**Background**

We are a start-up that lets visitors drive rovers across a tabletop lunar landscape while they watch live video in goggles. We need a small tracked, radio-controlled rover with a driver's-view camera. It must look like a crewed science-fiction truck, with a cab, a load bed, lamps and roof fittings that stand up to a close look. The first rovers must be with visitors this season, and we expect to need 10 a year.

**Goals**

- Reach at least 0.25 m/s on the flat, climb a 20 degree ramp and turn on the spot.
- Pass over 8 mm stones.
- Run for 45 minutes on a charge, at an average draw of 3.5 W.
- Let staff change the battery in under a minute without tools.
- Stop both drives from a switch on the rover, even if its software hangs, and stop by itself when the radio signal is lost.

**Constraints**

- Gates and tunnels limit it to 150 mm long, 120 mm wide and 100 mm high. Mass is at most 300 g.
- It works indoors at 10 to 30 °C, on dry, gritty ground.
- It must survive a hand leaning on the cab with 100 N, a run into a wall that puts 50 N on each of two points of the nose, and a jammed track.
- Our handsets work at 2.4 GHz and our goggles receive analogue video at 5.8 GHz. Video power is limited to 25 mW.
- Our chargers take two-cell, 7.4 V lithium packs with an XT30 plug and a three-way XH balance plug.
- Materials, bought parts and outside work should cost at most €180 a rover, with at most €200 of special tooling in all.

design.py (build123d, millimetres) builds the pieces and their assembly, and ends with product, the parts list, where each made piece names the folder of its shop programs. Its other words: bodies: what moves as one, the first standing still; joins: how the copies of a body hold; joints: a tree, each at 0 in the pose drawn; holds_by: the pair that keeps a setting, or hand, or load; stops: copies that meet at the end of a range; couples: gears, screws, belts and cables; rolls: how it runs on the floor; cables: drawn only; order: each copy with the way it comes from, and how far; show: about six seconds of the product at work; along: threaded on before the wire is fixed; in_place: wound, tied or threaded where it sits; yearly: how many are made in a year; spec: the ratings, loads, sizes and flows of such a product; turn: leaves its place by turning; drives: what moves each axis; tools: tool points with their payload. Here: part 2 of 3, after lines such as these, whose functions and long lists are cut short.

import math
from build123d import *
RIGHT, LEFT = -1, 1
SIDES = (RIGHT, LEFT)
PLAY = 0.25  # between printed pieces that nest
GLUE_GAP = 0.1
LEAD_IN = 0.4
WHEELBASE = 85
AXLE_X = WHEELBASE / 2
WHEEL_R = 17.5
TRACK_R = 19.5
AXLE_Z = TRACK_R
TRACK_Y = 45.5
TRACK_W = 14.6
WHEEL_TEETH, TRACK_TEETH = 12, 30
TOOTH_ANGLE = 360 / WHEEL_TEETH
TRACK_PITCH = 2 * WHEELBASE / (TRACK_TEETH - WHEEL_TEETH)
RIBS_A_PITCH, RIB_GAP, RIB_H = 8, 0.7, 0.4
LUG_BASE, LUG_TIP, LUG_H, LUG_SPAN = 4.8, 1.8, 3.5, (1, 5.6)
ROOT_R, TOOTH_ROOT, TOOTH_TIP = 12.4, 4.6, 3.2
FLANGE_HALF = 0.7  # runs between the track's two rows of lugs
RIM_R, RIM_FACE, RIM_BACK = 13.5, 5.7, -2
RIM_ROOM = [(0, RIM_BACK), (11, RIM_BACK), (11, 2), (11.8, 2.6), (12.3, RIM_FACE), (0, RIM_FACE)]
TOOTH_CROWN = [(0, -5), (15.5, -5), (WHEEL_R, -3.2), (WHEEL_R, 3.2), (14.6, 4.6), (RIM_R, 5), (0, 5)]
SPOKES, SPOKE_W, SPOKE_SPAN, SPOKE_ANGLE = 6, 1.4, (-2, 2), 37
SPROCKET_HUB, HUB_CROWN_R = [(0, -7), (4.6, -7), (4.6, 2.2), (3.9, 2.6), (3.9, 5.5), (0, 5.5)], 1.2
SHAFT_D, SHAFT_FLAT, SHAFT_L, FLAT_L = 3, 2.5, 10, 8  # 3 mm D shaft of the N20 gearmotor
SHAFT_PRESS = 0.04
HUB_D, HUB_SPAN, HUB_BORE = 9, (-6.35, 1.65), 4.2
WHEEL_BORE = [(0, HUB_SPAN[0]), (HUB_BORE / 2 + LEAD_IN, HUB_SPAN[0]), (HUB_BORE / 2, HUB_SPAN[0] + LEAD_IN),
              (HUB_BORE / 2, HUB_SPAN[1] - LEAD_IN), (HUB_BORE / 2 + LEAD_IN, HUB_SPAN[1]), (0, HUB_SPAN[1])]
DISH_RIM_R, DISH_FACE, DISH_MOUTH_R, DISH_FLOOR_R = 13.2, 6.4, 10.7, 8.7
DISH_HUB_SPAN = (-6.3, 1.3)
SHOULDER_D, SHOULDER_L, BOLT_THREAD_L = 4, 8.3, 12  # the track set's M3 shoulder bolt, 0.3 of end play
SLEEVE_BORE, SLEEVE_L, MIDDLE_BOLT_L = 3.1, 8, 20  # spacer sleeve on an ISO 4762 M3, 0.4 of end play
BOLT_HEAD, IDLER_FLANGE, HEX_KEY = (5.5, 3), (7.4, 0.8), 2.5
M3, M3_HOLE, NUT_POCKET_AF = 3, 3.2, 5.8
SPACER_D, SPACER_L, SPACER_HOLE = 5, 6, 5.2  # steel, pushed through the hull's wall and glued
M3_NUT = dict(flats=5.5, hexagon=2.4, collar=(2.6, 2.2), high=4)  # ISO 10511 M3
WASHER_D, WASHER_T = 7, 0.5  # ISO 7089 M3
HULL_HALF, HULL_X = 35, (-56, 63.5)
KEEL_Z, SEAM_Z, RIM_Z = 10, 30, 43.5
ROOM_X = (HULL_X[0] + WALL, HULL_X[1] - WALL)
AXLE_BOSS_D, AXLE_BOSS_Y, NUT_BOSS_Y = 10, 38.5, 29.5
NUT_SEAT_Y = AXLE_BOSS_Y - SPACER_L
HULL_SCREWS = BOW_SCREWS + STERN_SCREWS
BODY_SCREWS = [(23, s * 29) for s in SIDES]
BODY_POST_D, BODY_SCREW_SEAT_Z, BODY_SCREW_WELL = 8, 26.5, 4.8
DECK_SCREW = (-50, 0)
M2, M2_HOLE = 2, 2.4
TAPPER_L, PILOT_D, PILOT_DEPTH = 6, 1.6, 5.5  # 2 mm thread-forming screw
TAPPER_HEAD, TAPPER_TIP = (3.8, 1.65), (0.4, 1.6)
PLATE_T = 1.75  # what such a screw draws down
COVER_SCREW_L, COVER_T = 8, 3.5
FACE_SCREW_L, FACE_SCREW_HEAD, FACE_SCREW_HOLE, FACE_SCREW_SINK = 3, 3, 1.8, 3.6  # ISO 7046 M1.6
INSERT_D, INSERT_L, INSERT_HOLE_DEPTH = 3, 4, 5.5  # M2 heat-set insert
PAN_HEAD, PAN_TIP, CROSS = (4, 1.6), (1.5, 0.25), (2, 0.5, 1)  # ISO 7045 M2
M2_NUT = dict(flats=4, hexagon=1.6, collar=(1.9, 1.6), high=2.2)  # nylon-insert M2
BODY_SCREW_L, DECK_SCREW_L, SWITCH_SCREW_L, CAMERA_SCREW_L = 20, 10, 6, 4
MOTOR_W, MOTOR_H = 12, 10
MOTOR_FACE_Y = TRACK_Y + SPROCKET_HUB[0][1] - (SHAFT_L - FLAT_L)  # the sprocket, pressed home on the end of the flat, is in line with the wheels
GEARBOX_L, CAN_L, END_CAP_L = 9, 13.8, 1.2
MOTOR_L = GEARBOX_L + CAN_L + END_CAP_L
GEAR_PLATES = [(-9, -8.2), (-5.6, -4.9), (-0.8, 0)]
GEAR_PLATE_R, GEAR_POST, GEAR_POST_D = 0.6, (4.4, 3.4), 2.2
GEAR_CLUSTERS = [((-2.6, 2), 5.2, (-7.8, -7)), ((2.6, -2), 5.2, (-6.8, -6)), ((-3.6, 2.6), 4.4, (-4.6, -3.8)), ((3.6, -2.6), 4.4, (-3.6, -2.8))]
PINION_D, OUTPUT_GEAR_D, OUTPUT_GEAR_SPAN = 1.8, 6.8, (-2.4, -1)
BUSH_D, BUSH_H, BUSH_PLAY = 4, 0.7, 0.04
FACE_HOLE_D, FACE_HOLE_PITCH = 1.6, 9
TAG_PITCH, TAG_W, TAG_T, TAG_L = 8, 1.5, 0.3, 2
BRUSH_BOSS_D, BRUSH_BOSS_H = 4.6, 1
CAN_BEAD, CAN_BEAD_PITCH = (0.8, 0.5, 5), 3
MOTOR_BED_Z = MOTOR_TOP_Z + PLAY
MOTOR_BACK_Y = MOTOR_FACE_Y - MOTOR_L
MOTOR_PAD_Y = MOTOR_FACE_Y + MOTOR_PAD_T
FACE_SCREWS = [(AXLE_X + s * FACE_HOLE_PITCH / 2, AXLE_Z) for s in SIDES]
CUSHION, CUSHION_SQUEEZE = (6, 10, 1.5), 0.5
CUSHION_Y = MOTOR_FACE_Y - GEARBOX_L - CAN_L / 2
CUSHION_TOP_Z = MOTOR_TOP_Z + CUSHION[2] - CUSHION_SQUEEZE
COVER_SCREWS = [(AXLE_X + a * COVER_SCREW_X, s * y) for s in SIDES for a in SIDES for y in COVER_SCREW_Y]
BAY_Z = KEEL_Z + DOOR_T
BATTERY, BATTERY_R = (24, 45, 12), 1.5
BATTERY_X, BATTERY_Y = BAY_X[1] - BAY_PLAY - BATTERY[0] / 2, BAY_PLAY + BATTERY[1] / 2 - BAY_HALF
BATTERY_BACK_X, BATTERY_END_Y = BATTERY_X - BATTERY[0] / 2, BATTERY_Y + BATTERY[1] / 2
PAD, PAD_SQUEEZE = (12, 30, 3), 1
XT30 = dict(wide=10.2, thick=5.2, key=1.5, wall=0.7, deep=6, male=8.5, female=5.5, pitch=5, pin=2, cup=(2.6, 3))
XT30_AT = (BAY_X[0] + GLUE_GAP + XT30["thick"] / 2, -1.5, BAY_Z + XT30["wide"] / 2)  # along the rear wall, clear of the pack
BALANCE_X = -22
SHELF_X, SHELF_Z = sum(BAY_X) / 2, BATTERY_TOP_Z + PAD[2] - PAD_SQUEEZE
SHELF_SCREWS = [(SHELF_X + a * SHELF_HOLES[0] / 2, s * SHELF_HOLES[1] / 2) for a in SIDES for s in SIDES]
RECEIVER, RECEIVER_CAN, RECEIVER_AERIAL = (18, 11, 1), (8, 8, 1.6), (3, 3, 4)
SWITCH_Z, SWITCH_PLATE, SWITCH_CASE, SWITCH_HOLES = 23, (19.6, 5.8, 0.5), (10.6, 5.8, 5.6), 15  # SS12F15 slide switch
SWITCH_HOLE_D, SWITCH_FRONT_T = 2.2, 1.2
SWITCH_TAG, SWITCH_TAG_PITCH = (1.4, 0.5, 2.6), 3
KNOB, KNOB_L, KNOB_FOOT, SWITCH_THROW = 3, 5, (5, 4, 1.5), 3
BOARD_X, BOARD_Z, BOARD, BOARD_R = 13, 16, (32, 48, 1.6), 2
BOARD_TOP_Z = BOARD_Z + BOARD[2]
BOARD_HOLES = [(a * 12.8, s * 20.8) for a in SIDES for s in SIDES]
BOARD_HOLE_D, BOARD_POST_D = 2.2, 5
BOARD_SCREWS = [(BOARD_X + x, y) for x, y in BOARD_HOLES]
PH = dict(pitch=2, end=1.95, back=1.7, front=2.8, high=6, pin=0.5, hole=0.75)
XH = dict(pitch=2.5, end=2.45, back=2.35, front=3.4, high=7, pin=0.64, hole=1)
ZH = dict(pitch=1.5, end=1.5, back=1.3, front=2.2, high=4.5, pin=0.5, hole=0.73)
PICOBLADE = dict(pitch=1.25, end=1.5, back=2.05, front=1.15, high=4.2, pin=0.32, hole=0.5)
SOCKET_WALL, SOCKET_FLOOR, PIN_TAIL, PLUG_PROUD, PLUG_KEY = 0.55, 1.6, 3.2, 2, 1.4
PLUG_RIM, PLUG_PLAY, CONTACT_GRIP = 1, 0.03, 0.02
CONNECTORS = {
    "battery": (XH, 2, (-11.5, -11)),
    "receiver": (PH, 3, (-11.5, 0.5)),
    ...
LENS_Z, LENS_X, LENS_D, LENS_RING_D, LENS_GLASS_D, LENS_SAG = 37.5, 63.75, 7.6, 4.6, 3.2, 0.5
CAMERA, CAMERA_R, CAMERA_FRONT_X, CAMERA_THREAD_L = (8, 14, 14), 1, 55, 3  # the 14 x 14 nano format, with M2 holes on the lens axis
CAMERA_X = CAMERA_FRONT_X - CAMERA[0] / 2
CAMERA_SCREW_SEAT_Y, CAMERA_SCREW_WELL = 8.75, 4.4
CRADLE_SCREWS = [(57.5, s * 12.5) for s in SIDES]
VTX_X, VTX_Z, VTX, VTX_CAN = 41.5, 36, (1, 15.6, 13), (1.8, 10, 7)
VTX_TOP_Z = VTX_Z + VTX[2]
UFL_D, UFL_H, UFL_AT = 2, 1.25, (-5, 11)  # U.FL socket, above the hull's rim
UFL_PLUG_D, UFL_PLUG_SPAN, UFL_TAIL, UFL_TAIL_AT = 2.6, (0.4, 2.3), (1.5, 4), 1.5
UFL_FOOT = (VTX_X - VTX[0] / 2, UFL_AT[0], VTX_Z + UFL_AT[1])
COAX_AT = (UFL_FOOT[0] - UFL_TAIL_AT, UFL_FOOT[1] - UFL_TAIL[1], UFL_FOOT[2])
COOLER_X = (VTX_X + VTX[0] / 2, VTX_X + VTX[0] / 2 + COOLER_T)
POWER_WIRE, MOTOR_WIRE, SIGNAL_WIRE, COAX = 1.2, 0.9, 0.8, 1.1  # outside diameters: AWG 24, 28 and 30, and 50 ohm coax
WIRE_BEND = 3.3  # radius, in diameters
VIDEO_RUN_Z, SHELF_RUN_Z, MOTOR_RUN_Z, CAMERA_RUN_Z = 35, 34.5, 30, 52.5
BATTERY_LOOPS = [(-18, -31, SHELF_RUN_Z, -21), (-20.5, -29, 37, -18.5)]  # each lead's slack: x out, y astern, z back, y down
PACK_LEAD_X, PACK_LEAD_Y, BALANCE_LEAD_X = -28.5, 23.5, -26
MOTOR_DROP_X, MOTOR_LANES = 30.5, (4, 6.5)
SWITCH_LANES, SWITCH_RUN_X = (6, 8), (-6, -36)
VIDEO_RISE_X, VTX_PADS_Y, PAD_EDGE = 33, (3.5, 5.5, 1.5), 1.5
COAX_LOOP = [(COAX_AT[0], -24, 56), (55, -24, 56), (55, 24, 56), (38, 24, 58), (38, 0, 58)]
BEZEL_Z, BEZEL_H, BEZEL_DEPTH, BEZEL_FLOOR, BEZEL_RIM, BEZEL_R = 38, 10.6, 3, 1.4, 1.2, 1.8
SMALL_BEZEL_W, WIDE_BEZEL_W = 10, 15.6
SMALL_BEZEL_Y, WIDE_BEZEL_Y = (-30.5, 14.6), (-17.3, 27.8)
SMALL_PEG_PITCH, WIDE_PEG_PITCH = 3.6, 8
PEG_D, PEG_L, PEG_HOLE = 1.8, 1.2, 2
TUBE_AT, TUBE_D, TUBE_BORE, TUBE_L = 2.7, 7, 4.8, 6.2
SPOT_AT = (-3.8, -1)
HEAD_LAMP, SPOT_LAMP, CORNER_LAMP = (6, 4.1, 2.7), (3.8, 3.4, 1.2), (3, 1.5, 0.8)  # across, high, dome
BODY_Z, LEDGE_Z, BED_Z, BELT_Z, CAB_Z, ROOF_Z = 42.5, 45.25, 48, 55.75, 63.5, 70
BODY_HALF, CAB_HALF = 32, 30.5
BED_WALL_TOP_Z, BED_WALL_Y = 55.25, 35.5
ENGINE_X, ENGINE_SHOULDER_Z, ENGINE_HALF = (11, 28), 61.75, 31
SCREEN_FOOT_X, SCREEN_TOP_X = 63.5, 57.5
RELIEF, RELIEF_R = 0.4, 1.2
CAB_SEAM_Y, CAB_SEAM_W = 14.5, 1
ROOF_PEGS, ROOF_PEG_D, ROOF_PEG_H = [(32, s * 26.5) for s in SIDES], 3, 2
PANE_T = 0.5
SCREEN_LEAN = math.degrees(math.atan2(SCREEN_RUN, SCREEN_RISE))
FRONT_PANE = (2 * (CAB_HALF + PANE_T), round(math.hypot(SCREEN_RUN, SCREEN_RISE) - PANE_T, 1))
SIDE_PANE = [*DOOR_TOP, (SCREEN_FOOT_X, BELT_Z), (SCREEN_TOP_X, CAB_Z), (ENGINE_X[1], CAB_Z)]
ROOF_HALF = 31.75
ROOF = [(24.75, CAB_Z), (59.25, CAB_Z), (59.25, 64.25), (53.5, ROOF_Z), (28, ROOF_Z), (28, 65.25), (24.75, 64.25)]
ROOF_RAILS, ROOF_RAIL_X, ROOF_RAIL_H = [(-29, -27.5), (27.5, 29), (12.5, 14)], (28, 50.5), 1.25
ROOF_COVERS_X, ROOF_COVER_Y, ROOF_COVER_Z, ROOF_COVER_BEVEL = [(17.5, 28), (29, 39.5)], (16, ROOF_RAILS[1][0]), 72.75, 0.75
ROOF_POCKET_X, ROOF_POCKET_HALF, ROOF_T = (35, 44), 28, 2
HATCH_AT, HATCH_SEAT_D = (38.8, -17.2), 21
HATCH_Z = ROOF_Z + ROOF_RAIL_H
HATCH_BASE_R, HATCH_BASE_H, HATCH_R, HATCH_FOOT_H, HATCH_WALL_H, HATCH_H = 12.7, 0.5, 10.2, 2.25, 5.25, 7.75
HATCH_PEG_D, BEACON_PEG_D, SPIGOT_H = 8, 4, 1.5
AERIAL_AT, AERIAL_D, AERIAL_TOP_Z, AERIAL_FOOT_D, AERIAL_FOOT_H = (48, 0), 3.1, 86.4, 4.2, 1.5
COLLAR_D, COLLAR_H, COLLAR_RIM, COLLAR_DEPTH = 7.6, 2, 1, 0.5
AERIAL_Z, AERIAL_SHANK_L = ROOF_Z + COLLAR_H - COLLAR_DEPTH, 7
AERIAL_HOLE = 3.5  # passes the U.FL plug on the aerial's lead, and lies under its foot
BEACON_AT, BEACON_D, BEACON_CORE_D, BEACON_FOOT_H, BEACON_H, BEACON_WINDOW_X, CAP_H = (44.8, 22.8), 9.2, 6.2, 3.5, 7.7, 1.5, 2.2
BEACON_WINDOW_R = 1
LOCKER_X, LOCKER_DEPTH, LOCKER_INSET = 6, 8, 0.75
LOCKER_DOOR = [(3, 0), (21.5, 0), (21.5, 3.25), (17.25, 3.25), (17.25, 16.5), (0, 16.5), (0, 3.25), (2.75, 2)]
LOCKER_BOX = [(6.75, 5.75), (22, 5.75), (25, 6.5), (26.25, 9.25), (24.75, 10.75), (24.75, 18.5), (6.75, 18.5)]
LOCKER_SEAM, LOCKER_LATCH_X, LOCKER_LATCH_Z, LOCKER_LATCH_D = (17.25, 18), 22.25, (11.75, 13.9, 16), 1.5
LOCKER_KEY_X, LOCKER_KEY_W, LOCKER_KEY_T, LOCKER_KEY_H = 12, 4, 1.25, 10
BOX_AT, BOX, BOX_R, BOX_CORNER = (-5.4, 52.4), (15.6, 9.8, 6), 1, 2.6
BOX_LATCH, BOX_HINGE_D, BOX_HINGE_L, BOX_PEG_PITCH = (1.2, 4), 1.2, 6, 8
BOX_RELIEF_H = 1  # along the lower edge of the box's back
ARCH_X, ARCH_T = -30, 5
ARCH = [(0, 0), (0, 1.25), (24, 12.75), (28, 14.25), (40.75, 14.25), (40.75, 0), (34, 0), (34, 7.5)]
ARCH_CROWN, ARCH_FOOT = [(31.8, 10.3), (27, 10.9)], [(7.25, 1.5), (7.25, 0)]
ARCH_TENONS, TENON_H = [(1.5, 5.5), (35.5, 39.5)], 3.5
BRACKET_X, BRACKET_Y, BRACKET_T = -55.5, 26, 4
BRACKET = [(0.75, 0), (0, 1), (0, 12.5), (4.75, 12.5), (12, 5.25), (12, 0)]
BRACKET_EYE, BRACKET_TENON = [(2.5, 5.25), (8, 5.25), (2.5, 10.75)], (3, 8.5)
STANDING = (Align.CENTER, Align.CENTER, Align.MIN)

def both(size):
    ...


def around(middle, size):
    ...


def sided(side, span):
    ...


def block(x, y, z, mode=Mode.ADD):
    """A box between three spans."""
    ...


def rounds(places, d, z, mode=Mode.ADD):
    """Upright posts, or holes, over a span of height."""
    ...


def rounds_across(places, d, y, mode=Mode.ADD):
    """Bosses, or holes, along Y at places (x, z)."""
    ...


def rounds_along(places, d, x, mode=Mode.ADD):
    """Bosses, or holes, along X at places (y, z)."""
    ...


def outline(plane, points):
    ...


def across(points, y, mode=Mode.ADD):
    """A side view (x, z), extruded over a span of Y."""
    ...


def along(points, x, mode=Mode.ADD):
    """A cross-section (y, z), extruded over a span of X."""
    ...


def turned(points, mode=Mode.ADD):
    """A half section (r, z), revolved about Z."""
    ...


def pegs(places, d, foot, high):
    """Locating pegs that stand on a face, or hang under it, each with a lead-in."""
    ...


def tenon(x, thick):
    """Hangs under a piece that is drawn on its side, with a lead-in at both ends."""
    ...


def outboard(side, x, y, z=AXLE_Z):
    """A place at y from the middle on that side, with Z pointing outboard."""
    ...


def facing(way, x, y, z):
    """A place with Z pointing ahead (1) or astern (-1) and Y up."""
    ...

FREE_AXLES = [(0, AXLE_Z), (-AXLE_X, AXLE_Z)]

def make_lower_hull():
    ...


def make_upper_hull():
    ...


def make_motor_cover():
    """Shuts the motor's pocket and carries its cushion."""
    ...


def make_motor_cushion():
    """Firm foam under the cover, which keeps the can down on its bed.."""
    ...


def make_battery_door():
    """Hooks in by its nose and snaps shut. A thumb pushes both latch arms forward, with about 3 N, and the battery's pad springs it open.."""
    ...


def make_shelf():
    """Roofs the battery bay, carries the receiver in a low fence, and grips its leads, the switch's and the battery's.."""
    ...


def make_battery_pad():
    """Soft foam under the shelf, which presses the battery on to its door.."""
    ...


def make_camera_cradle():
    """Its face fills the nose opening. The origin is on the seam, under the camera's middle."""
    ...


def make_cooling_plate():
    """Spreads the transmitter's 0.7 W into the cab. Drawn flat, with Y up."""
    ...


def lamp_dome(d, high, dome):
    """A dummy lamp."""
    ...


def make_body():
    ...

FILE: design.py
def make_front_pane():
    with BuildPart() as pane:
        with BuildSketch():
            Rectangle(*FRONT_PANE, align=(Align.CENTER, Align.MIN))
        extrude(amount=PANE_T)
    return pane.part


def make_side_pane():
    """The origin is on the belt line, at the cab's back."""
    with BuildPart() as pane:
        with BuildSketch():
            Polygon(*[(x - ENGINE_X[1], z - BELT_Z) for x, z in SIDE_PANE], align=None)
        extrude(amount=PANE_T)
    return pane.part


def make_roof():
    (foot_x, foot_z), (top_x, top_z) = ROOF[2:4]
    with BuildPart() as roof:
        across(ROOF, both(ROOF_HALF))
        seam = [(foot_x, CAB_Z), (foot_x, foot_z), (top_x, top_z), (top_x - 2 * RELIEF, top_z), (foot_x - 2 * RELIEF, foot_z), (foot_x - 2 * RELIEF, CAB_Z)]
        across(seam, around(CAB_SEAM_Y, CAB_SEAM_W), Mode.SUBTRACT)
        for span in ROOF_COVERS_X:  # two bevelled covers behind the beacon; the rear one stands on the engine bay
            block(span, ROOF_COVER_Y, (CAB_Z, ROOF_COVER_Z))
        chamfer(roof.edges().group_by(Axis.Z)[-1], ROOF_COVER_BEVEL)
        for rail in ROOF_RAILS:
            block(ROOF_RAIL_X, rail, (ROOF_Z, ROOF_Z + ROOF_RAIL_H))
        rounds([HATCH_AT], HATCH_SEAT_D, (ROOF_Z, HATCH_Z))
        rounds([AERIAL_AT], COLLAR_D, (ROOF_Z, ROOF_Z + COLLAR_H))
        rounds([AERIAL_AT], COLLAR_D - 2 * COLLAR_RIM, (AERIAL_Z, ROOF_Z + COLLAR_H), Mode.SUBTRACT)
        rounds([AERIAL_AT], AERIAL_HOLE, (CAB_Z, AERIAL_Z), Mode.SUBTRACT)

        # Pegs for hatch and beacon, holes for the body's pegs, and a pocket
        pegs([HATCH_AT], HATCH_PEG_D, HATCH_Z, SPIGOT_H)
        pegs([BEACON_AT], BEACON_PEG_D, ROOF_Z, SPIGOT_H)
        rounds(ROOF_PEGS, ROOF_PEG_D + 2 * PLAY, (CAB_Z, CAB_Z + ROOF_PEG_H + PLAY), Mode.SUBTRACT)
        block(ROOF_POCKET_X, both(ROOF_POCKET_HALF), (CAB_Z, ROOF_Z - ROOF_T), Mode.SUBTRACT)
    return roof.part


def make_hatch():
    with BuildPart() as hatch:
        with BuildSketch(Plane.XZ):
            with BuildLine():
                Polyline((0, HATCH_H), (0, 0), (HATCH_BASE_R, 0), (HATCH_BASE_R, HATCH_BASE_H), (HATCH_R + RELIEF, HATCH_FOOT_H), (HATCH_R, HATCH_FOOT_H), (HATCH_R, HATCH_WALL_H))
                TangentArc((0, HATCH_H), (HATCH_R, HATCH_WALL_H), tangent=(1, 0))
            make_face()
        revolve(axis=Axis.Z)
        rounds([(0, 0)], HATCH_PEG_D + 2 * PLAY, (0, SPIGOT_H + PLAY), Mode.SUBTRACT)
    return hatch.part


def make_beacon():
    """A capped drum whose window, to the front, shows its core."""
    with BuildPart() as beacon:
        Cylinder(BEACON_D / 2, BEACON_H + CAP_H, align=STANDING)
        chamfer(beacon.edges().sort_by(Axis.Z)[-1], LEAD_IN)
        with BuildSketch(Plane.XZ):
            with Locations((BEACON_WINDOW_X, BEACON_FOOT_H)):
                RectangleRounded(BEACON_D, BEACON_H - BEACON_FOOT_H, BEACON_WINDOW_R, align=(Align.MIN, Align.MIN))
        extrude(amount=BEACON_D, both=True, mode=Mode.SUBTRACT)
        Cylinder(BEACON_CORE_D / 2, BEACON_H, align=STANDING)
        rounds([(0, 0)], BEACON_PEG_D + 2 * PLAY, (0, SPIGOT_H + PLAY), Mode.SUBTRACT)
    return beacon.part


def make_right_locker():
    """The origin is at the lower rear corner of its back."""
    box_face = LOCKER_INSET - LOCKER_DEPTH
    with BuildPart() as locker:
        across(LOCKER_DOOR, (-LOCKER_DEPTH, 0))
        across(LOCKER_BOX, (box_face, 0))
        block(LOCKER_SEAM, (box_face, box_face + LOCKER_INSET), (LOCKER_DOOR[3][1], LOCKER_DOOR[4][1]), Mode.SUBTRACT)
        rounds_across([(LOCKER_LATCH_X, z) for z in LOCKER_LATCH_Z], LOCKER_LATCH_D, (box_face - RELIEF, box_face))
        block(around(LOCKER_KEY_X, LOCKER_KEY_W + 2 * PLAY), (-LOCKER_KEY_T - PLAY, 0), (0, LOCKER_KEY_H + PLAY), Mode.SUBTRACT)
    return locker.part


def make_left_locker():
    with BuildPart() as locker:
        add(mirror(make_right_locker(), Plane.XZ, mode=Mode.PRIVATE))
    return locker.part


def make_side_box():
    """Drawn on its back, with Y up."""
    half_x, half_y = BOX[0] / 2, BOX[1] / 2
    with BuildPart() as box:
        with BuildSketch() as side:
            Rectangle(*BOX[:2])
            chamfer(side.vertices().group_by(Axis.Y)[0].sort_by(Axis.X)[0], BOX_CORNER)
            fillet(side.vertices(), BOX_R)
        extrude(amount=BOX[2])
        fillet(box.faces().sort_by(Axis.Z)[-1].edges(), BOX_R / 2)
        with Locations((0, 0, BOX[2])):
            Box(*BOX_LATCH, 2 * RELIEF)
        rounds_along([(BOX_R - half_y, BOX[2])], BOX_HINGE_D, (half_x - BOX_R - BOX_HINGE_L, half_x - BOX_R))
        along([(-half_y, 0), (BOX_RELIEF_H - half_y, 0), (-half_y, PLAY)], both(half_x), Mode.SUBTRACT)  # clears the rubbing rail
        pegs([(s * BOX_PEG_PITCH / 2, 0) for s in SIDES], PEG_D, 0, -PEG_L)
    return box.part


def make_arch_rail():
    """Drawn lying on its side, with Y up; the origin is at its rear foot."""
    with BuildPart() as rail:
        with BuildSketch():
            with BuildLine():
                Polyline(ARCH_CROWN[-1], *ARCH_FOOT, *ARCH)
                ThreePointArc(ARCH[-1], *ARCH_CROWN)
            make_face()
        extrude(amount=ARCH_T)
        for span in ARCH_TENONS:
            tenon(span, ARCH_T)
    return rail.part


def make_tail_bracket():
    """Drawn lying on its side, with Y up; the origin is under its back."""
    with BuildPart() as bracket:
        with BuildSketch():
            Polygon(*BRACKET[::-1], align=None)
            Polygon(*BRACKET_EYE, align=None, mode=Mode.SUBTRACT)
        extrude(amount=BRACKET_T)
        tenon(BRACKET_TENON, BRACKET_T)
    return bracket.part


def bezel_tray(width, peg_pitch):
    """A lamp tray on its back, with Y up."""
    with BuildPart() as tray:
        with BuildSketch():
            RectangleRounded(width, BEZEL_H, BEZEL_R)
        extrude(amount=BEZEL_DEPTH)
        with BuildSketch(Plane.XY.offset(BEZEL_FLOOR)):
            RectangleRounded(width - 2 * BEZEL_RIM, BEZEL_H - 2 * BEZEL_RIM, BEZEL_R - BEZEL_RIM)
        extrude(amount=BEZEL_DEPTH, mode=Mode.SUBTRACT)
        fillet(tray.faces().sort_by(Axis.Z)[-1].edges(), LEAD_IN)
        pegs([(s * peg_pitch / 2, 0) for s in SIDES], PEG_D, 0, -PEG_L)
    return tray.part


def make_small_bezel():
    with BuildPart() as bezel:
        add(bezel_tray(SMALL_BEZEL_W, SMALL_PEG_PITCH))
        add(Pos(0, 0, BEZEL_FLOOR) * lamp_dome(*HEAD_LAMP))
    return bezel.part


def make_wide_bezel():
    with BuildPart() as bezel:
        add(bezel_tray(WIDE_BEZEL_W, WIDE_PEG_PITCH))
        rounds([(TUBE_AT, 0)], TUBE_D, (BEZEL_FLOOR, TUBE_L))
        rounds([(TUBE_AT, 0)], TUBE_BORE, (BEZEL_FLOOR, TUBE_L), Mode.SUBTRACT)
        fillet(bezel.faces().sort_by(Axis.Z)[-1].edges(), LEAD_IN)
        add(Pos(*SPOT_AT, BEZEL_FLOOR) * lamp_dome(*SPOT_LAMP))
    return bezel.part


# ================================================================ Running gear


def toothed_ring(angle):
    """Two staggered rows of teeth on either side of a guide flange."""
    tooth = [(ROOT_R, -TOOTH_ROOT / 2), (WHEEL_R, -TOOTH_TIP / 2), (WHEEL_R, TOOTH_TIP / 2), (ROOT_R, TOOTH_ROOT / 2)]
    with BuildPart() as ring:
        Cylinder(WHEEL_R, 2 * FLANGE_HALF)
        for way, start in ((1, angle), (-1, angle + TOOTH_ANGLE / 2)):
            with BuildSketch():
                with PolarLocations(0, WHEEL_TEETH, start):
                    Polygon(*tooth, align=None)
            extrude(amount=way * TRACK_W / 2)
        turned(TOOTH_CROWN, Mode.INTERSECT)
    return ring.part


def spoked_wheel():
    with BuildPart() as wheel:
        add(toothed_ring(TOOTH_ANGLE / 2))
        rounds([(0, 0)], 2 * RIM_R, (RIM_BACK, RIM_FACE))
        turned(RIM_ROOM, Mode.SUBTRACT)
        with BuildSketch(Plane.XY.offset(SPOKE_SPAN[0])):
            with PolarLocations(0, SPOKES, SPOKE_ANGLE):
                Rectangle(ROOT_R, SPOKE_W, align=(Align.MIN, Align.CENTER))
        extrude(amount=SPOKE_SPAN[1] - SPOKE_SPAN[0])
    return wheel.part


def make_sprocket():
    with BuildPart() as wheel:
        turned(SPROCKET_HUB)
        fillet(wheel.faces().sort_by(Axis.Z)[-1].edges(), HUB_CROWN_R)
        add(spoked_wheel())
        with BuildSketch(Plane.XY.offset(SPROCKET_HUB[0][1])):  # pressed on the 3 mm D shaft
            Circle((SHAFT_D - SHAFT_PRESS) / 2)
            with Locations((SHAFT_FLAT - SHAFT_D / 2, 0)):
                Rectangle(SHAFT_D, SHAFT_D, align=(Align.MIN, Align.CENTER), mode=Mode.SUBTRACT)
        extrude(amount=TRACK_W, mode=Mode.SUBTRACT)
    return wheel.part


def make_idler():
    with BuildPart() as wheel:
        add(spoked_wheel())
        rounds([(0, 0)], HUB_D, HUB_SPAN)
        rounds([(0, 0)], HUB_D, (HUB_SPAN[1], RIM_FACE), Mode.SUBTRACT)
        turned(WHEEL_BORE, Mode.SUBTRACT)
    return wheel.part


def make_middle_wheel():
    back, floor = DISH_HUB_SPAN
    bore = HUB_BORE / 2
    with BuildPart() as wheel:
        add(toothed_ring(0))
        turned([(0, back), (DISH_RIM_R - LEAD_IN, back), (DISH_RIM_R, back + LEAD_IN), (DISH_RIM_R, DISH_FACE), (DISH_MOUTH_R, DISH_FACE), (DISH_FLOOR_R, floor), (0, floor)])
        turned([(0, back), (bore + LEAD_IN, back), (bore, back + LEAD_IN), (bore, floor), (DISH_FLOOR_R, floor), (DISH_MOUTH_R, DISH_FACE), (0, DISH_FACE)], Mode.SUBTRACT)
    return wheel.part


def on_track(pitches):
    """The place on the track's inside so many pitches on from its nose; X points outward."""
    bend, run = WHEEL_TEETH / 2, TRACK_TEETH / 2 - WHEEL_TEETH / 2
    half, s = divmod((pitches + bend / 2) % TRACK_TEETH, bend + run)
    turn, travel = min(s, bend) * TOOTH_ANGLE - 90, max(s - bend, 0) * TRACK_PITCH
    return Rot(0, 0, 180 * half) * Pos(AXLE_X - travel, 0) * Rot(0, 0, turn) * Pos(WHEEL_R, 0)


def make_track():
    band = TRACK_R - WHEEL_R
    lug = [(band / 2, 0), (0, LUG_BASE / 2), (-LUG_H, LUG_TIP / 2), (-LUG_H, -LUG_TIP / 2), (0, -LUG_BASE / 2)]
    groove = [(band, -RIB_GAP / 2), (band - RIB_H, 0), (band, RIB_GAP / 2)]
    tread = [(on_track((k + 0.5) / RIBS_A_PITCH) * Pos(*point)).position for k in range(TRACK_TEETH * RIBS_A_PITCH) for point in groove]
    with BuildPart() as track:
        with BuildSketch():
            add(Face(Wire.make_polygon(tread)))
            SlotCenterToCenter(WHEELBASE, 2 * WHEEL_R, mode=Mode.SUBTRACT)
        extrude(amount=TRACK_W / 2, both=True)
        for way, start in ((1, 0), (-1, 0.5)):
            with BuildSketch(Plane.XY.offset(way * LUG_SPAN[0])):
                with Locations(*[on_track(k + start) for k in range(TRACK_TEETH)]):
                    Polygon(*lug, align=None)
            extrude(amount=way * (LUG_SPAN[1] - LUG_SPAN[0]))
    return track.part


def socket_head(d, high, crown):
    """Stands on the origin, with its hexagon socket."""
    with BuildPart() as head:
        Cylinder(d / 2, high, align=STANDING)
        fillet(head.edges().sort_by(Axis.Z)[-1], crown)
        with BuildSketch(Plane.XY.offset(high)):
            RegularPolygon(HEX_KEY / 2, 6, major_radius=False)
        extrude(amount=-high / 2, mode=Mode.SUBTRACT)
    return head.part


def make_idler_bolt():
    with BuildPart() as bolt:
        rounds([(0, 0)], IDLER_FLANGE[0], (0, IDLER_FLANGE[1]))
        add(Pos(0, 0, IDLER_FLANGE[1]) * socket_head(*BOLT_HEAD, 2 * LEAD_IN))
        rounds([(0, 0)], SHOULDER_D, (-SHOULDER_L, 0))
        pegs([(0, 0)], M3, -SHOULDER_L, -BOLT_THREAD_L)
    return bolt.part


def make_middle_bolt():
    with BuildPart() as bolt:
        add(socket_head(*BOLT_HEAD, LEAD_IN))
        pegs([(0, 0)], M3, 0, -MIDDLE_BOLT_L)
    return bolt.part


def make_axle_sleeve():
    """The bolt clamps it to the hull's spacer, and the middle wheel runs on it.."""
    with BuildPart() as sleeve:
        rounds([(0, 0)], SHOULDER_D, (0, SLEEVE_L))
        Hole(SLEEVE_BORE / 2)
    return sleeve.part


def make_hull_spacer():
    """Bonded into the axle's boss. It takes the bolt's 0.5 N m (830 N) from washer to nut, so that no plastic is clamped.."""
    with BuildPart() as spacer:
        rounds([(0, 0)], SPACER_D, (0, SPACER_L))
        Hole(M3_HOLE / 2)
    return spacer.part


def make_axle_washer():
    with BuildPart() as washer:
        rounds([(0, 0)], WASHER_D, (0, WASHER_T))
        Hole(M3_HOLE / 2)
    return washer.part


def lock_nut(d, flats, hexagon, collar, high):
    with BuildPart() as nut:
        with BuildSketch():
            RegularPolygon(flats / 2, 6, major_radius=False)
        extrude(amount=hexagon)
        turned([(0, hexagon), (collar[0], hexagon), (collar[1], high), (0, high)])
        Hole(d / 2)
    return nut.part


def make_axle_nut():
    return lock_nut(M3, **M3_NUT)


# ================================================================ Gearmotor: the origin is on its front face


def motor_section(z):
    with BuildSketch(Plane.XY.offset(z)) as section:
        Circle(MOTOR_W / 2)
        Rectangle(MOTOR_W, MOTOR_H, mode=Mode.INTERSECT)
    return section.sketch


def make_motor():
    """The steel can, with the beads that hold its magnets."""
    with BuildPart() as motor:
        extrude(motor_section(-GEARBOX_L), -CAN_L)
        with Locations((0, 0, -GEARBOX_L - CAN_L / 2)):
            with GridLocations(CAN_BEAD_PITCH, MOTOR_H, 2, 2):
                Box(*CAN_BEAD, mode=Mode.SUBTRACT)
    return motor.part


def make_brush_cap():
    """With the rear bearing's boss and two solder tags."""
    with BuildPart() as cap:
        extrude(motor_section(-MOTOR_L), END_CAP_L)
        rounds([(0, 0)], BRUSH_BOSS_D, (-MOTOR_L - BRUSH_BOSS_H, -MOTOR_L))
        for side in SIDES:
            block(around(side * TAG_PITCH / 2, TAG_T), around(0, TAG_W), (-MOTOR_L - TAG_L, -MOTOR_L))
    return cap.part


def make_gearbox():
    """Three plates on two posts, four gear clusters, and the output bush."""
    with BuildPart() as box:
        for span in GEAR_PLATES:
            block(both(MOTOR_W / 2), both(MOTOR_H / 2), span)
        fillet(box.edges().filter_by(Axis.Z), GEAR_PLATE_R)
        rounds([(s * GEAR_POST[0], s * GEAR_POST[1]) for s in SIDES], GEAR_POST_D, (-GEARBOX_L, 0))
        for place, d, span in GEAR_CLUSTERS:
            stage = GEAR_PLATES[:2] if span[1] < GEAR_PLATES[1][0] else GEAR_PLATES[1:]
            rounds([place], PINION_D, (stage[0][1], stage[1][0] if stage[0] == GEAR_PLATES[0] else OUTPUT_GEAR_SPAN[1]))
            rounds([place], d, span)
        rounds([(0, 0)], BUSH_D, (0, BUSH_H))
        rounds([(0, 0)], SHAFT_D + BUSH_PLAY, (GEAR_PLATES[1][0], BUSH_H), Mode.SUBTRACT)
        rounds([(s * FACE_HOLE_PITCH / 2, 0) for s in SIDES], FACE_HOLE_D, GEAR_PLATES[2], Mode.SUBTRACT)
    return box.part


def make_output_shaft():
    with BuildPart() as shaft:
        rounds([(0, 0)], SHAFT_D, (GEAR_PLATES[1][0], SHAFT_L))
        chamfer(shaft.edges().sort_by(Axis.Z)[-1], LEAD_IN)
        rounds([(0, 0)], OUTPUT_GEAR_D, OUTPUT_GEAR_SPAN)
        block((SHAFT_FLAT - SHAFT_D / 2, SHAFT_D), both(SHAFT_D), (SHAFT_L - FLAT_L, SHAFT_L), Mode.SUBTRACT)
    return shaft.part


# ================================================================ Electrics


def socket_pins(series, ways):
    """Where a socket's pins stand along its row, pin 1 first."""
    return [(k - (ways - 1) / 2) * series["pitch"] for k in range(ways)]


def pin_lanes(name):
    """The y of each pin of a connector on the board."""
    series, ways, (_, middle) = CONNECTORS[name]
    return [middle + y for y in socket_pins(series, ways)]


def make_control_board():
    """Motor bridge with a resettable fuse for each motor, processor and 5 V converter.."""
    with BuildPart() as board:
        with BuildSketch():
            RectangleRounded(*BOARD[:2], BOARD_R)
            with Locations(*BOARD_HOLES):
                Circle(BOARD_HOLE_D / 2, mode=Mode.SUBTRACT)
            for series, ways, (x, y) in CONNECTORS.values():
                with Locations(*[(x, y + v) for v in socket_pins(series, ways)]):
                    Circle(series["hole"] / 2, mode=Mode.SUBTRACT)
        extrude(amount=BOARD[2])
    return board.part


def jst_spans(series, ways, inset):
    half = socket_pins(series, ways)[-1] + series["end"] - inset
    return (inset - series["back"], series["front"] - inset), both(half)


def jst_socket(series, ways):
    """Top-entry socket with its keyway."""
    with BuildPart() as socket:
        block(*jst_spans(series, ways, 0), (0, series["high"]))
        block(*jst_spans(series, ways, SOCKET_WALL), (SOCKET_FLOOR, series["high"]), Mode.SUBTRACT)
        block((-series["back"], 0), around(0, PLUG_KEY + GLUE_GAP), (SOCKET_FLOOR, series["high"]), Mode.SUBTRACT)
        rounds([(0, y) for y in socket_pins(series, ways)], series["pin"], (-PIN_TAIL, series["high"] - PLUG_RIM))
    return socket.part

def jst_plug(series, ways):
    """Keyed crimp housing, drawn as it sits in its socket.."""
    top = series["high"] + PLUG_PROUD
    with BuildPart() as plug:
        block(*jst_spans(series, ways, SOCKET_WALL + PLUG_PLAY), (SOCKET_FLOOR, top))
        block(*jst_spans(series, ways, 0), (top - PLUG_RIM, top))
        block((-series["back"], 0), around(0, PLUG_KEY), (SOCKET_FLOOR, top))
        rounds([(0, y) for y in socket_pins(series, ways)], series["pin"] - CONTACT_GRIP, (SOCKET_FLOOR, series["high"]), Mode.SUBTRACT)
    return plug.part


def make_battery_socket():
    return jst_socket(XH, 2)


def make_battery_plug():
    return jst_plug(XH, 2)


def make_two_way_socket():
    return jst_socket(PH, 2)


def make_two_way_plug():
    return jst_plug(PH, 2)


def make_three_way_socket():
    return jst_socket(PH, 3)


def make_three_way_plug():
    return jst_plug(PH, 3)


def make_switch_socket():
    return jst_socket(ZH, 2)


def make_switch_plug():
    return jst_plug(ZH, 2)


def make_video_socket():
    return jst_socket(PICOBLADE, 2)


def make_video_plug():
    return jst_plug(PICOBLADE, 2)


def make_balance_plug():
    """The pack's minus, mid-point and plus, for the charger."""
    return jst_plug(XH, 3)


def xt30_body(inset, z, mode=Mode.ADD):
    """The XT30's keyed section over a span of its axis."""
    x, y, key = XT30["wide"] / 2 - inset, XT30["thick"] / 2 - inset, XT30["key"] - inset / 2
    extrude(outline(Plane.XY.offset(min(z)), [(-x, -y), (x - key, -y), (x, key - y), (x, y - key), (x - key, y), (-x, y)]), abs(z[1] - z[0]), dir=(0, 0, 1), mode=mode)


XT30_PINS = [(s * XT30["pitch"] / 2, 0) for s in SIDES]


def make_lead_plug():
    """The rover's half of the XT30 pair, with its pins in a nylon shroud and its solder cups sleeved."""
    back, (cup_d, cup_l) = -XT30["male"], XT30["cup"]
    with BuildPart() as plug:
        xt30_body(0, (back, 0))
        xt30_body(XT30["wall"], (-XT30["deep"], 0), Mode.SUBTRACT)
        rounds(XT30_PINS, XT30["pin"], (back, -PLUG_RIM))
        rounds(XT30_PINS, cup_d, (back - cup_l, back))
    return plug.part


def make_pack_plug():
    """The pack's half, drawn as it sits in the other.."""
    back, (cup_d, cup_l) = XT30["female"], XT30["cup"]
    with BuildPart() as plug:
        xt30_body(0, (0, back))
        xt30_body(XT30["wall"] + PLUG_PLAY, (-XT30["deep"], 0))
        rounds(XT30_PINS, XT30["pin"] - CONTACT_GRIP, (-XT30["deep"], 0), Mode.SUBTRACT)
        rounds(XT30_PINS, cup_d, (back, back + cup_l))
    return plug.part


def make_battery():
    with BuildPart() as battery:
        Box(*BATTERY, align=STANDING)
        fillet(battery.edges(), BATTERY_R)
    return battery.part


def make_receiver():
    with BuildPart() as receiver:  # board, screening can and ceramic aerial
        Box(*RECEIVER, align=STANDING)
        with Locations((0, 0, RECEIVER[2])):
            Box(*RECEIVER_CAN, align=STANDING)
        with Locations((RECEIVER_AERIAL[0] - RECEIVER[0] / 2, 0, RECEIVER[2])):
            Box(*RECEIVER_AERIAL, align=STANDING)
    return receiver.part


def make_switch():
    """Its face is at z = 0, its case below.."""
    with BuildPart() as switch:
        for length, width, deep in (SWITCH_PLATE, SWITCH_CASE):
            block(around(0, length), around(0, width), (-deep, 0))
        for k in (-1, 0, 1):
            block(around(k * SWITCH_TAG_PITCH, SWITCH_TAG[0]), around(0, SWITCH_TAG[1]), (-SWITCH_CASE[2] - SWITCH_TAG[2], -SWITCH_CASE[2]))
        block(around(0, KNOB + SWITCH_THROW), around(0, KNOB + GLUE_GAP), (-SWITCH_FRONT_T, 0), Mode.SUBTRACT)
        block(around(0, KNOB_FOOT[0] + SWITCH_THROW + GLUE_GAP), around(0, KNOB_FOOT[1] + GLUE_GAP), (-SWITCH_FRONT_T - KNOB_FOOT[2] - GLUE_GAP, -SWITCH_FRONT_T), Mode.SUBTRACT)
        rounds([(s * SWITCH_HOLES / 2, 0) for s in SIDES], SWITCH_HOLE_D, (-SWITCH_PLATE[2], 0), Mode.SUBTRACT)
    return switch.part


def make_switch_knob():
    with BuildPart() as knob:
        top = -SWITCH_FRONT_T - GLUE_GAP / 2
        block(around(0, KNOB_FOOT[0]), around(0, KNOB_FOOT[1]), (top - KNOB_FOOT[2], top))
        block(around(0, KNOB), around(0, KNOB), (top, KNOB_L))
    return knob.part


def make_camera():
    """The origin is in the middle of its body; it looks along X."""
    tip = LENS_X - CAMERA_X
    with BuildPart() as camera:
        Box(*CAMERA)
        fillet(camera.edges().filter_by(Axis.X), CAMERA_R)
        with BuildSketch():
            with BuildLine():
                Polyline((tip, 0), (0, 0), (0, LENS_D / 2), (tip - LEAD_IN, LENS_D / 2), (tip, LENS_D / 2 - LEAD_IN), (tip, LENS_RING_D / 2), (tip - LENS_SAG, LENS_GLASS_D / 2))
                TangentArc((tip, 0), (tip - LENS_SAG, LENS_GLASS_D / 2), tangent=(0, 1))
            make_face()
        revolve(axis=Axis.X)
        for side in SIDES:  # M2 side holes
            rounds_across([(0, 0)], M2, sided(side, (CAMERA[1] / 2 - CAMERA_THREAD_L, CAMERA[1] / 2)), Mode.SUBTRACT)
    return camera.part


def make_transmitter():
    """Board, screening can and U.FL socket, standing on its edge.."""
    with BuildPart() as vtx:
        Box(*VTX, align=STANDING)
        with Locations((-(VTX[0] + VTX_CAN[0]) / 2, 0, PAD_EDGE)):
            Box(*VTX_CAN, align=STANDING)
        rounds_along([UFL_AT], UFL_D, (-VTX[0] / 2 - UFL_H, 0))
    return vtx.part


def make_aerial():
    """Sleeved dipole; the origin is under its flared foot."""
    high, r = AERIAL_TOP_Z - AERIAL_Z, AERIAL_D / 2
    with BuildPart() as aerial:
        turned([(0, -AERIAL_SHANK_L), (r, -AERIAL_SHANK_L), (r, 0), (AERIAL_FOOT_D / 2, 0), (r, AERIAL_FOOT_H), (r, high), (0, high)])
    return aerial.part


def make_aerial_plug():
    """U.FL plug with its crimped tail."""
    with BuildPart() as plug:
        rounds([(0, 0)], UFL_PLUG_D, UFL_PLUG_SPAN)
        block((0, UFL_TAIL[1]), around(0, UFL_TAIL[0]), around(UFL_TAIL_AT, UFL_TAIL[0]))
        rounds([(0, 0)], UFL_D - CONTACT_GRIP, (0, UFL_H), Mode.SUBTRACT)
    return plug.part


# ================================================================ Screws and inserts


def pan_screw(length, head=PAN_HEAD, tip=PAN_TIP):
    """With a cross recess; the origin is under its head."""
    with BuildPart() as screw:
        turned([(0, -length), (tip[0] / 2, -length), (M2 / 2, tip[1] - length), (M2 / 2, 0), (0, 0)])
        Cylinder(head[0] / 2, head[1], align=STANDING)
        fillet(screw.edges().sort_by(Axis.Z)[-1], head[1] / 2)
        with BuildSketch(Plane.XY.offset(head[1])):
            Rectangle(*CROSS[:2])
            Rectangle(*CROSS[:2], rotation=90)
        extrude(amount=-CROSS[2], mode=Mode.SUBTRACT)
    return screw.part


def make_tapping_screw():
    return pan_screw(TAPPER_L, TAPPER_HEAD, TAPPER_TIP)


def make_cover_screw():
    return pan_screw(COVER_SCREW_L, TAPPER_HEAD, TAPPER_TIP)


def make_face_screw():
    """Countersunk, for the gearbox's face."""
    r, head = FACE_HOLE_D / 2, FACE_SCREW_HEAD / 2
    cone = FACE_SCREW_SINK / 2
    with BuildPart() as screw:
        turned([(0, -FACE_SCREW_L), (r, -FACE_SCREW_L), (r, r - cone), (head, head - cone), (head, 0), (0, 0)])
        with BuildSketch():
            Rectangle(FACE_HOLE_D, CROSS[1])
            Rectangle(FACE_HOLE_D, CROSS[1], rotation=90)
        extrude(amount=-r, mode=Mode.SUBTRACT)
    return screw.part


def make_body_screw():
    return pan_screw(BODY_SCREW_L)


def make_deck_screw():
    return pan_screw(DECK_SCREW_L)


def make_switch_screw():
    return pan_screw(SWITCH_SCREW_L)


def make_switch_nut():
    return lock_nut(M2, **M2_NUT)


def make_camera_screw():
    return pan_screw(CAMERA_SCREW_L)


def make_insert():
    with BuildPart() as insert:
        rounds([(0, 0)], INSERT_D, (-INSERT_L, 0))
        Hole(M2 / 2)
    return insert.part


# ================================================================ Assembly


def upright(x, y, z):
    """A place for a piece drawn on its side: its Y is up and its Z points to the right."""
    return Location((x, y, z), (90, 0, 0))


def on_board(name):
    x, y = CONNECTORS[name][2]
    return Location((BOARD_X + x, y, BOARD_TOP_Z))


OVER = (180, 0, 0)
WASHER_FACE_Y = AXLE_BOSS_Y + WASHER_T
SWITCH_PLACE = facing(-1, ROOM_X[0], 0, SWITCH_Z)
XT30_PLACE = Location(Plane(XT30_AT, x_dir=(0, 0, 1), z_dir=(0, 1, 0)))
BALANCE_AT = (BALANCE_X + XH["high"] + PLUG_PROUD, BATTERY_END_Y + XH["front"], BAY_Z + jst_spans(XH, 3, 0)[1][1])
BALANCE_PLACE = Location(Plane(BALANCE_AT, x_dir=(0, -1, 0), z_dir=(-1, 0, 0)))
TAPPERS = {
    "board": [(x, y, BOARD_TOP_Z) for x, y in BOARD_SCREWS],
    "shelf": [(x, y, SHELF_Z + PLATE_T) for x, y in SHELF_SCREWS],
    "hull": [(x, y, SEAM_Z + PLATE_T) for x, y in HULL_SCREWS],
    "cradle": [(x, y, SEAM_Z + PLATE_T) for x, y in CRADLE_SCREWS],
}

if __name__ == "__main__":
    sprocket, idler, middle_wheel, track = make_sprocket(), make_idler(), make_middle_wheel(), make_track()
    motor, brush_cap, gearbox, output_shaft, motor_cover = make_motor(), make_brush_cap(), make_gearbox(), make_output_shaft(), make_motor_cover()
    idler_bolt, middle_bolt, axle_sleeve, axle_washer, axle_nut = make_idler_bolt(), make_middle_bolt(), make_axle_sleeve(), make_axle_washer(), make_axle_nut()
    small_bezel, wide_bezel = make_small_bezel(), make_wide_bezel()
    side_pane, arch_rail, tail_bracket = make_side_pane(), make_arch_rail(), make_tail_bracket()
    two_way_socket, two_way_plug = make_two_way_socket(), make_two_way_plug()
    tapping_screw, body_screw, switch_screw, camera_screw, insert = make_tapping_screw(), make_body_screw(), make_switch_screw(), make_camera_screw(), make_insert()
    cover_screw, face_screw, switch_nut = make_cover_screw(), make_face_screw(), make_switch_nut()
    hull_spacer, motor_cushion = make_hull_spacer(), make_motor_cushion()
    two_ways = ("right motor", "left motor")
    assembly = Compound(children=[
        Location() * make_lower_hull(),  # Lower hull-1
        Location() * make_upper_hull(),  # Upper hull-1
        Location() * make_body(),  # Body-1
        Location() * make_roof(),  # Roof-1
        facing(1, SCREEN_FOOT_X, 0, BELT_Z) * Rot(-SCREEN_LEAN, 0, 0) * make_front_pane(),  # Front pane-1
        *[upright(ENGINE_X[1], y, BELT_Z) * side_pane for y in (-CAB_HALF, CAB_HALF + PANE_T)],  # Side pane
        Location((*HATCH_AT, HATCH_Z)) * make_hatch(),  # Hatch-1
        Location((*BEACON_AT, ROOF_Z)) * make_beacon(),  # Beacon-1
        Location((*AERIAL_AT, AERIAL_Z)) * make_aerial(),  # Aerial-1
        Location((LOCKER_X, -BODY_HALF, LEDGE_Z)) * make_right_locker(),  # Right locker-1
        Location((LOCKER_X, BODY_HALF, LEDGE_Z)) * make_left_locker(),  # Left locker-1
        upright(BOX_AT[0], -BED_WALL_Y, BOX_AT[1]) * make_side_box(),  # Side box-1
        *[upright(ARCH_X, y, BED_WALL_TOP_Z) * arch_rail for y in (ARCH_T - BODY_HALF, BODY_HALF)],  # Arch rail
        *[upright(BRACKET_X, y, BED_Z) * tail_bracket for y in (BRACKET_T - BRACKET_Y, BRACKET_Y)],  # Tail bracket
        *[facing(1, HULL_X[1], y, BEZEL_Z) * small_bezel for y in SMALL_BEZEL_Y],  # Small bezel
        *[facing(1, HULL_X[1], y, BEZEL_Z) * Rot(0, 0, turn) * wide_bezel for y, turn in zip(WIDE_BEZEL_Y, (0, 180))],  # Wide bezel
        *[outboard(s, 0, TRACK_Y) * track for s in SIDES],  # Track
        *[outboard(s, AXLE_X, TRACK_Y) * sprocket for s in SIDES],  # Sprocket
        *[outboard(s, 0, TRACK_Y) * middle_wheel for s in SIDES],  # Middle wheel
        *[outboard(s, -AXLE_X, TRACK_Y) * idler for s in SIDES],  # Idler
        *[outboard(s, 0, WASHER_FACE_Y + SLEEVE_L) * middle_bolt for s in SIDES],  # Middle bolt
        *[outboard(s, 0, WASHER_FACE_Y) * axle_sleeve for s in SIDES],  # Axle sleeve
        *[outboard(s, -AXLE_X, WASHER_FACE_Y + SHOULDER_L) * idler_bolt for s in SIDES],  # Idler bolt
        *[outboard(s, x, AXLE_BOSS_Y) * axle_washer for x, _ in FREE_AXLES for s in SIDES],  # Axle washer
        *[outboard(s, x, NUT_SEAT_Y) * hull_spacer for x, _ in FREE_AXLES for s in SIDES],  # Hull spacer
        *[outboard(s, x, NUT_SEAT_Y) * Rot(*OVER) * axle_nut for x, _ in FREE_AXLES for s in SIDES],  # Axle nut
        *[outboard(s, AXLE_X, MOTOR_FACE_Y) * motor for s in SIDES],  # Motor
        *[outboard(s, AXLE_X, MOTOR_FACE_Y) * brush_cap for s in SIDES],  # Brush cap
        *[outboard(s, AXLE_X, MOTOR_FACE_Y) * gearbox for s in SIDES],  # Gearbox
        *[outboard(s, AXLE_X, MOTOR_FACE_Y) * output_shaft for s in SIDES],  # Output shaft
        *[outboard(s, x, MOTOR_PAD_Y, z) * face_screw for s in SIDES for x, z in FACE_SCREWS],  # Face screw
        *[Location((AXLE_X, s * MOTOR_BACK_Y, MOTOR_BED_Z), (0, 0, 90 - 90 * s)) * motor_cover for s in SIDES],  # Motor cover
        *[Location((AXLE_X, s * CUSHION_Y, CUSHION_TOP_Z - CUSHION[2])) * motor_cushion for s in SIDES],  # Motor cushion
        Location() * make_battery_door(),  # Battery door-1
        Location((BATTERY_X, BATTERY_Y, BAY_Z)) * make_battery(),  # Battery-1
        XT30_PLACE * make_pack_plug(),  # Pack plug-1
        XT30_PLACE * make_lead_plug(),  # Lead plug-1
        BALANCE_PLACE * make_balance_plug(),  # Balance plug-1
        Location((BATTERY_X, 0, SHELF_Z - PAD[2])) * make_battery_pad(),  # Battery pad-1
        Location((SHELF_X, 0, SHELF_Z)) * make_shelf(),  # Shelf-1
        Location((SHELF_X, 0, SHELF_Z + PLATE_T)) * make_receiver(),  # Receiver-1
        SWITCH_PLACE * make_switch(),  # Switch-1
        SWITCH_PLACE * Pos(SWITCH_THROW / 2, 0, 0) * make_switch_knob(),  # Switch knob-1
        Location((BOARD_X, 0, BOARD_Z)) * make_control_board(),  # Control board-1
        on_board("battery") * make_battery_socket(),  # Battery socket-1
        on_board("battery") * make_battery_plug(),  # Battery plug-1
        on_board("receiver") * make_three_way_socket(),  # Three-way socket-1
        on_board("receiver") * make_three_way_plug(),  # Three-way plug-1
        *[on_board(name) * two_way_socket for name in two_ways],  # Two-way socket
        *[on_board(name) * two_way_plug for name in two_ways],  # Two-way plug
        on_board("switch") * make_switch_socket(),  # Switch socket-1
        on_board("switch") * make_switch_plug(),  # Switch plug-1
        on_board("video") * make_video_socket(),  # Video socket-1
        on_board("video") * make_video_plug(),  # Video plug-1
        Location((CAMERA_X, 0, SEAM_Z)) * make_camera_cradle(),  # Camera cradle-1
        Location((CAMERA_X, 0, LENS_Z)) * make_camera(),  # Camera-1
        Location((VTX_X, 0, VTX_Z)) * make_transmitter(),  # Video transmitter-1
        facing(-1, *UFL_FOOT) * make_aerial_plug(),  # Aerial plug-1
        facing(1, COOLER_X[0], 0, VTX_Z) * make_cooling_plate(),  # Cooling plate-1
        *[Location(place) * tapping_screw for places in TAPPERS.values() for place in places],  # Tapping screw
        *[Location((x, y, MOTOR_BED_Z + COVER_T)) * cover_screw for x, y in COVER_SCREWS],  # Cover screw
        *[outboard(s, CAMERA_X, CAMERA_SCREW_SEAT_Y, LENS_Z) * camera_screw for s in SIDES],  # Camera screw
        *[facing(-1, HULL_X[0], s * SWITCH_HOLES / 2, SWITCH_Z) * switch_screw for s in SIDES],  # Switch screw
        *[facing(1, ROOM_X[0] + SWITCH_PLATE[2], s * SWITCH_HOLES / 2, SWITCH_Z) * Rot(0, 0, 90) * switch_nut for s in SIDES],  # Switch nut
        *[Location((x, y, BODY_SCREW_SEAT_Z), OVER) * body_screw for x, y in BODY_SCREWS],  # Body screw
        Location((*DECK_SCREW, BED_Z)) * make_deck_screw(),  # Deck screw-1
        *[Location((x, y, BODY_Z), OVER) * insert for x, y in BODY_SCREWS],  # Insert
        Location((*DECK_SCREW, BODY_Z)) * insert,  # Insert-3
    ])

WHITE, GREY, BLACK = "#d3d1c8 paint", "#bfc1bf paint", "#17191a plastic"
GEARMOTOR = "N20 micro metal gear motor 150:1, 6 V 0.67 A, 150 rpm"
PACK = "LiPo battery 2S 7.4 V 450 mAh with protection circuit, XT30U-F plug and JST XHP-3 balance lead"
SLIDE_SWITCH = "slide switch SS12F15, SPDT 50 V 0.5 A"
NAMES = {RIGHT: "right", LEFT: "left"}
COPY = {RIGHT: 1, LEFT: 2}
UP, DOWN, AHEAD, ASTERN = [0, 0, 1], [0, 0, -1], [1, 0, 0], [-1, 0, 0]


def made(name, material, finish):
    return {name: {"folder": name.lower().replace(" ", "_"), "material": material, "finish": finish}}


def thread(male, d, pitch, start, end):
    return {"male": male, "d": d, "pitch": pitch, "from": start, "to": end}


def tappers(group):
    """The thread-forming screws of one group, by name."""
    places = [name for name, some in TAPPERS.items() for _ in some]
    return [f"Tapping screw-{k + 1}" for k, name in enumerate(places) if name == group]


def put(copies, way=UP, travel=40):
    return {"put": copies, "from": way, "travel": travel}


def lead(d, colour, *corners):
    """A wire in straight runs between corners, bent round each of them."""
    points = [Vector(corner) for corner in corners]
    ways = [(b - a).normalized() for a, b in zip(points, points[1:])]
    through = [(points[0], ways[0])]
    for corner, before, after in zip(points[1:], ways, ways[1:]):
        set_back = WIRE_BEND * d * math.tan(math.radians(before.get_angle(after)) / 2)
        through += [(corner - before * set_back, before), (corner + after * set_back, after)]
    through.append((points[-1], ways[-1]))
    return {"d": d, "finish": f"{colour} plastic", "through": [["chassis", [round(v, 2) for v in at], [round(v, 3) for v in way]] for at, way in through]}


def from_plug(name, pin, height):
    """The first two corners of a wire that rises from its plug."""
    series, _, (x, _) = CONNECTORS[name]
    x, y = BOARD_X + x, pin_lanes(name)[pin]
    return (x, y, BOARD_TOP_Z + series["high"] + PLUG_PROUD), (x, y, height)


def xt30_cup(pin, half):
    """The end of a solder cup; plus is the lower one, on the plug's square side."""
    x, y, z = XT30_AT
    return x, y + (XT30[half] + XT30["cup"][1]) * (1 if half == "female" else -1), z + (pin - 0.5) * XT30["pitch"]


def battery_lead(pin, colour):
    """Through the shelf's comb and a loop of slack, with which the XT30 pair comes 35 mm out of the belly and is pulled apart in the open."""
    plug, bend = from_plug("battery", pin, SHELF_RUN_Z)
    out_x, loop_y, back_z, down_y = BATTERY_LOOPS[pin]
    x, _, z = cup = xt30_cup(pin, "male")
    loop = [(out_x, bend[1], SHELF_RUN_Z), (out_x, loop_y, SHELF_RUN_Z), (x, loop_y, back_z), (x, down_y, back_z), (x, down_y, z)]
    return lead(POWER_WIRE, colour, plug, bend, *loop, cup)


def pack_lead(pin, colour):
    x, _, z = cup = xt30_cup(pin, "female")
    return lead(POWER_WIRE, colour, cup, (x, PACK_LEAD_Y, z), (PACK_LEAD_X, PACK_LEAD_Y, z), (PACK_LEAD_X, BATTERY_END_Y, z))


def balance_lead(pin, colour):
    y, z = BALANCE_AT[1], BALANCE_AT[2] + socket_pins(XH, 3)[pin]
    return lead(SIGNAL_WIRE, colour, (BALANCE_LEAD_X, BATTERY_END_Y, z), (BALANCE_LEAD_X, y, z), (BALANCE_X, y, z))


def switch_lead(pin):
    x, y = ROOM_X[0] + SWITCH_CASE[2] + SWITCH_TAG[2], (pin - 1) * SWITCH_TAG_PITCH
    run = [(u, SWITCH_LANES[pin], SHELF_RUN_Z) for u in SWITCH_RUN_X]
    return lead(SIGNAL_WIRE, "grey", *from_plug("switch", pin, SHELF_RUN_Z), *run, (x, y, SHELF_RUN_Z), (x, y, SWITCH_Z))


def receiver_lead(pin, colour):
    plug, bend = from_plug("receiver", pin, SHELF_RUN_Z)
    x = SHELF_X + RECEIVER[0] / 2 - PAD_EDGE
    return lead(SIGNAL_WIRE, colour, plug, bend, (x, bend[1], SHELF_RUN_Z), (x, bend[1], SHELF_Z + PLATE_T + RECEIVER[2]))


def motor_lead(side, wire, colour):
    """Down the channel between the motor beds; the inner wire goes to the front tag."""
    start = from_plug(f"{NAMES[side]} motor", wire if side == LEFT else 1 - wire, MOTOR_RUN_Z)
    lane, tag_x = side * MOTOR_LANES[wire], AXLE_X + (0.5 - wire) * TAG_PITCH
    return lead(MOTOR_WIRE, colour, *start, (MOTOR_DROP_X, lane, MOTOR_RUN_Z), (MOTOR_DROP_X, lane, AXLE_Z), (tag_x, lane, AXLE_Z), (tag_x, side * (MOTOR_BACK_Y - TAG_L), AXLE_Z))


def video_lead(pin, colour):
    """Under the cab's bulkhead, and over on to the pads at the transmitter's top edge."""
    y = VTX_PADS_Y[pin]
    return lead(SIGNAL_WIRE, colour, *from_plug("video", pin, VIDEO_RUN_Z), (VIDEO_RISE_X, y, VIDEO_RUN_Z), (VIDEO_RISE_X, y, VTX_TOP_Z - SIGNAL_WIRE / 2), (VTX_X, y, VTX_TOP_Z - SIGNAL_WIRE / 2))


def camera_lead(pin, colour):
    y = VTX_PADS_Y[pin]
    return lead(SIGNAL_WIRE, colour, (VTX_X, y, VTX_TOP_Z), (VTX_X, y, CAMERA_RUN_Z), (CAMERA_X, y, CAMERA_RUN_Z), (CAMERA_X, y, LENS_Z + CAMERA[2] / 2))


def aerial_lead():
    """Through the cradle's post, then a loop of slack in the cab: the body lies beside the hull while the plug is pressed on or pulled off."""
    return lead(COAX, "black", COAX_AT, (*COAX_LOOP[0][:2], COAX_AT[2]), *COAX_LOOP, (*AERIAL_AT, COAX_LOOP[-1][2]), (*AERIAL_AT, AERIAL_Z - AERIAL_SHANK_L))
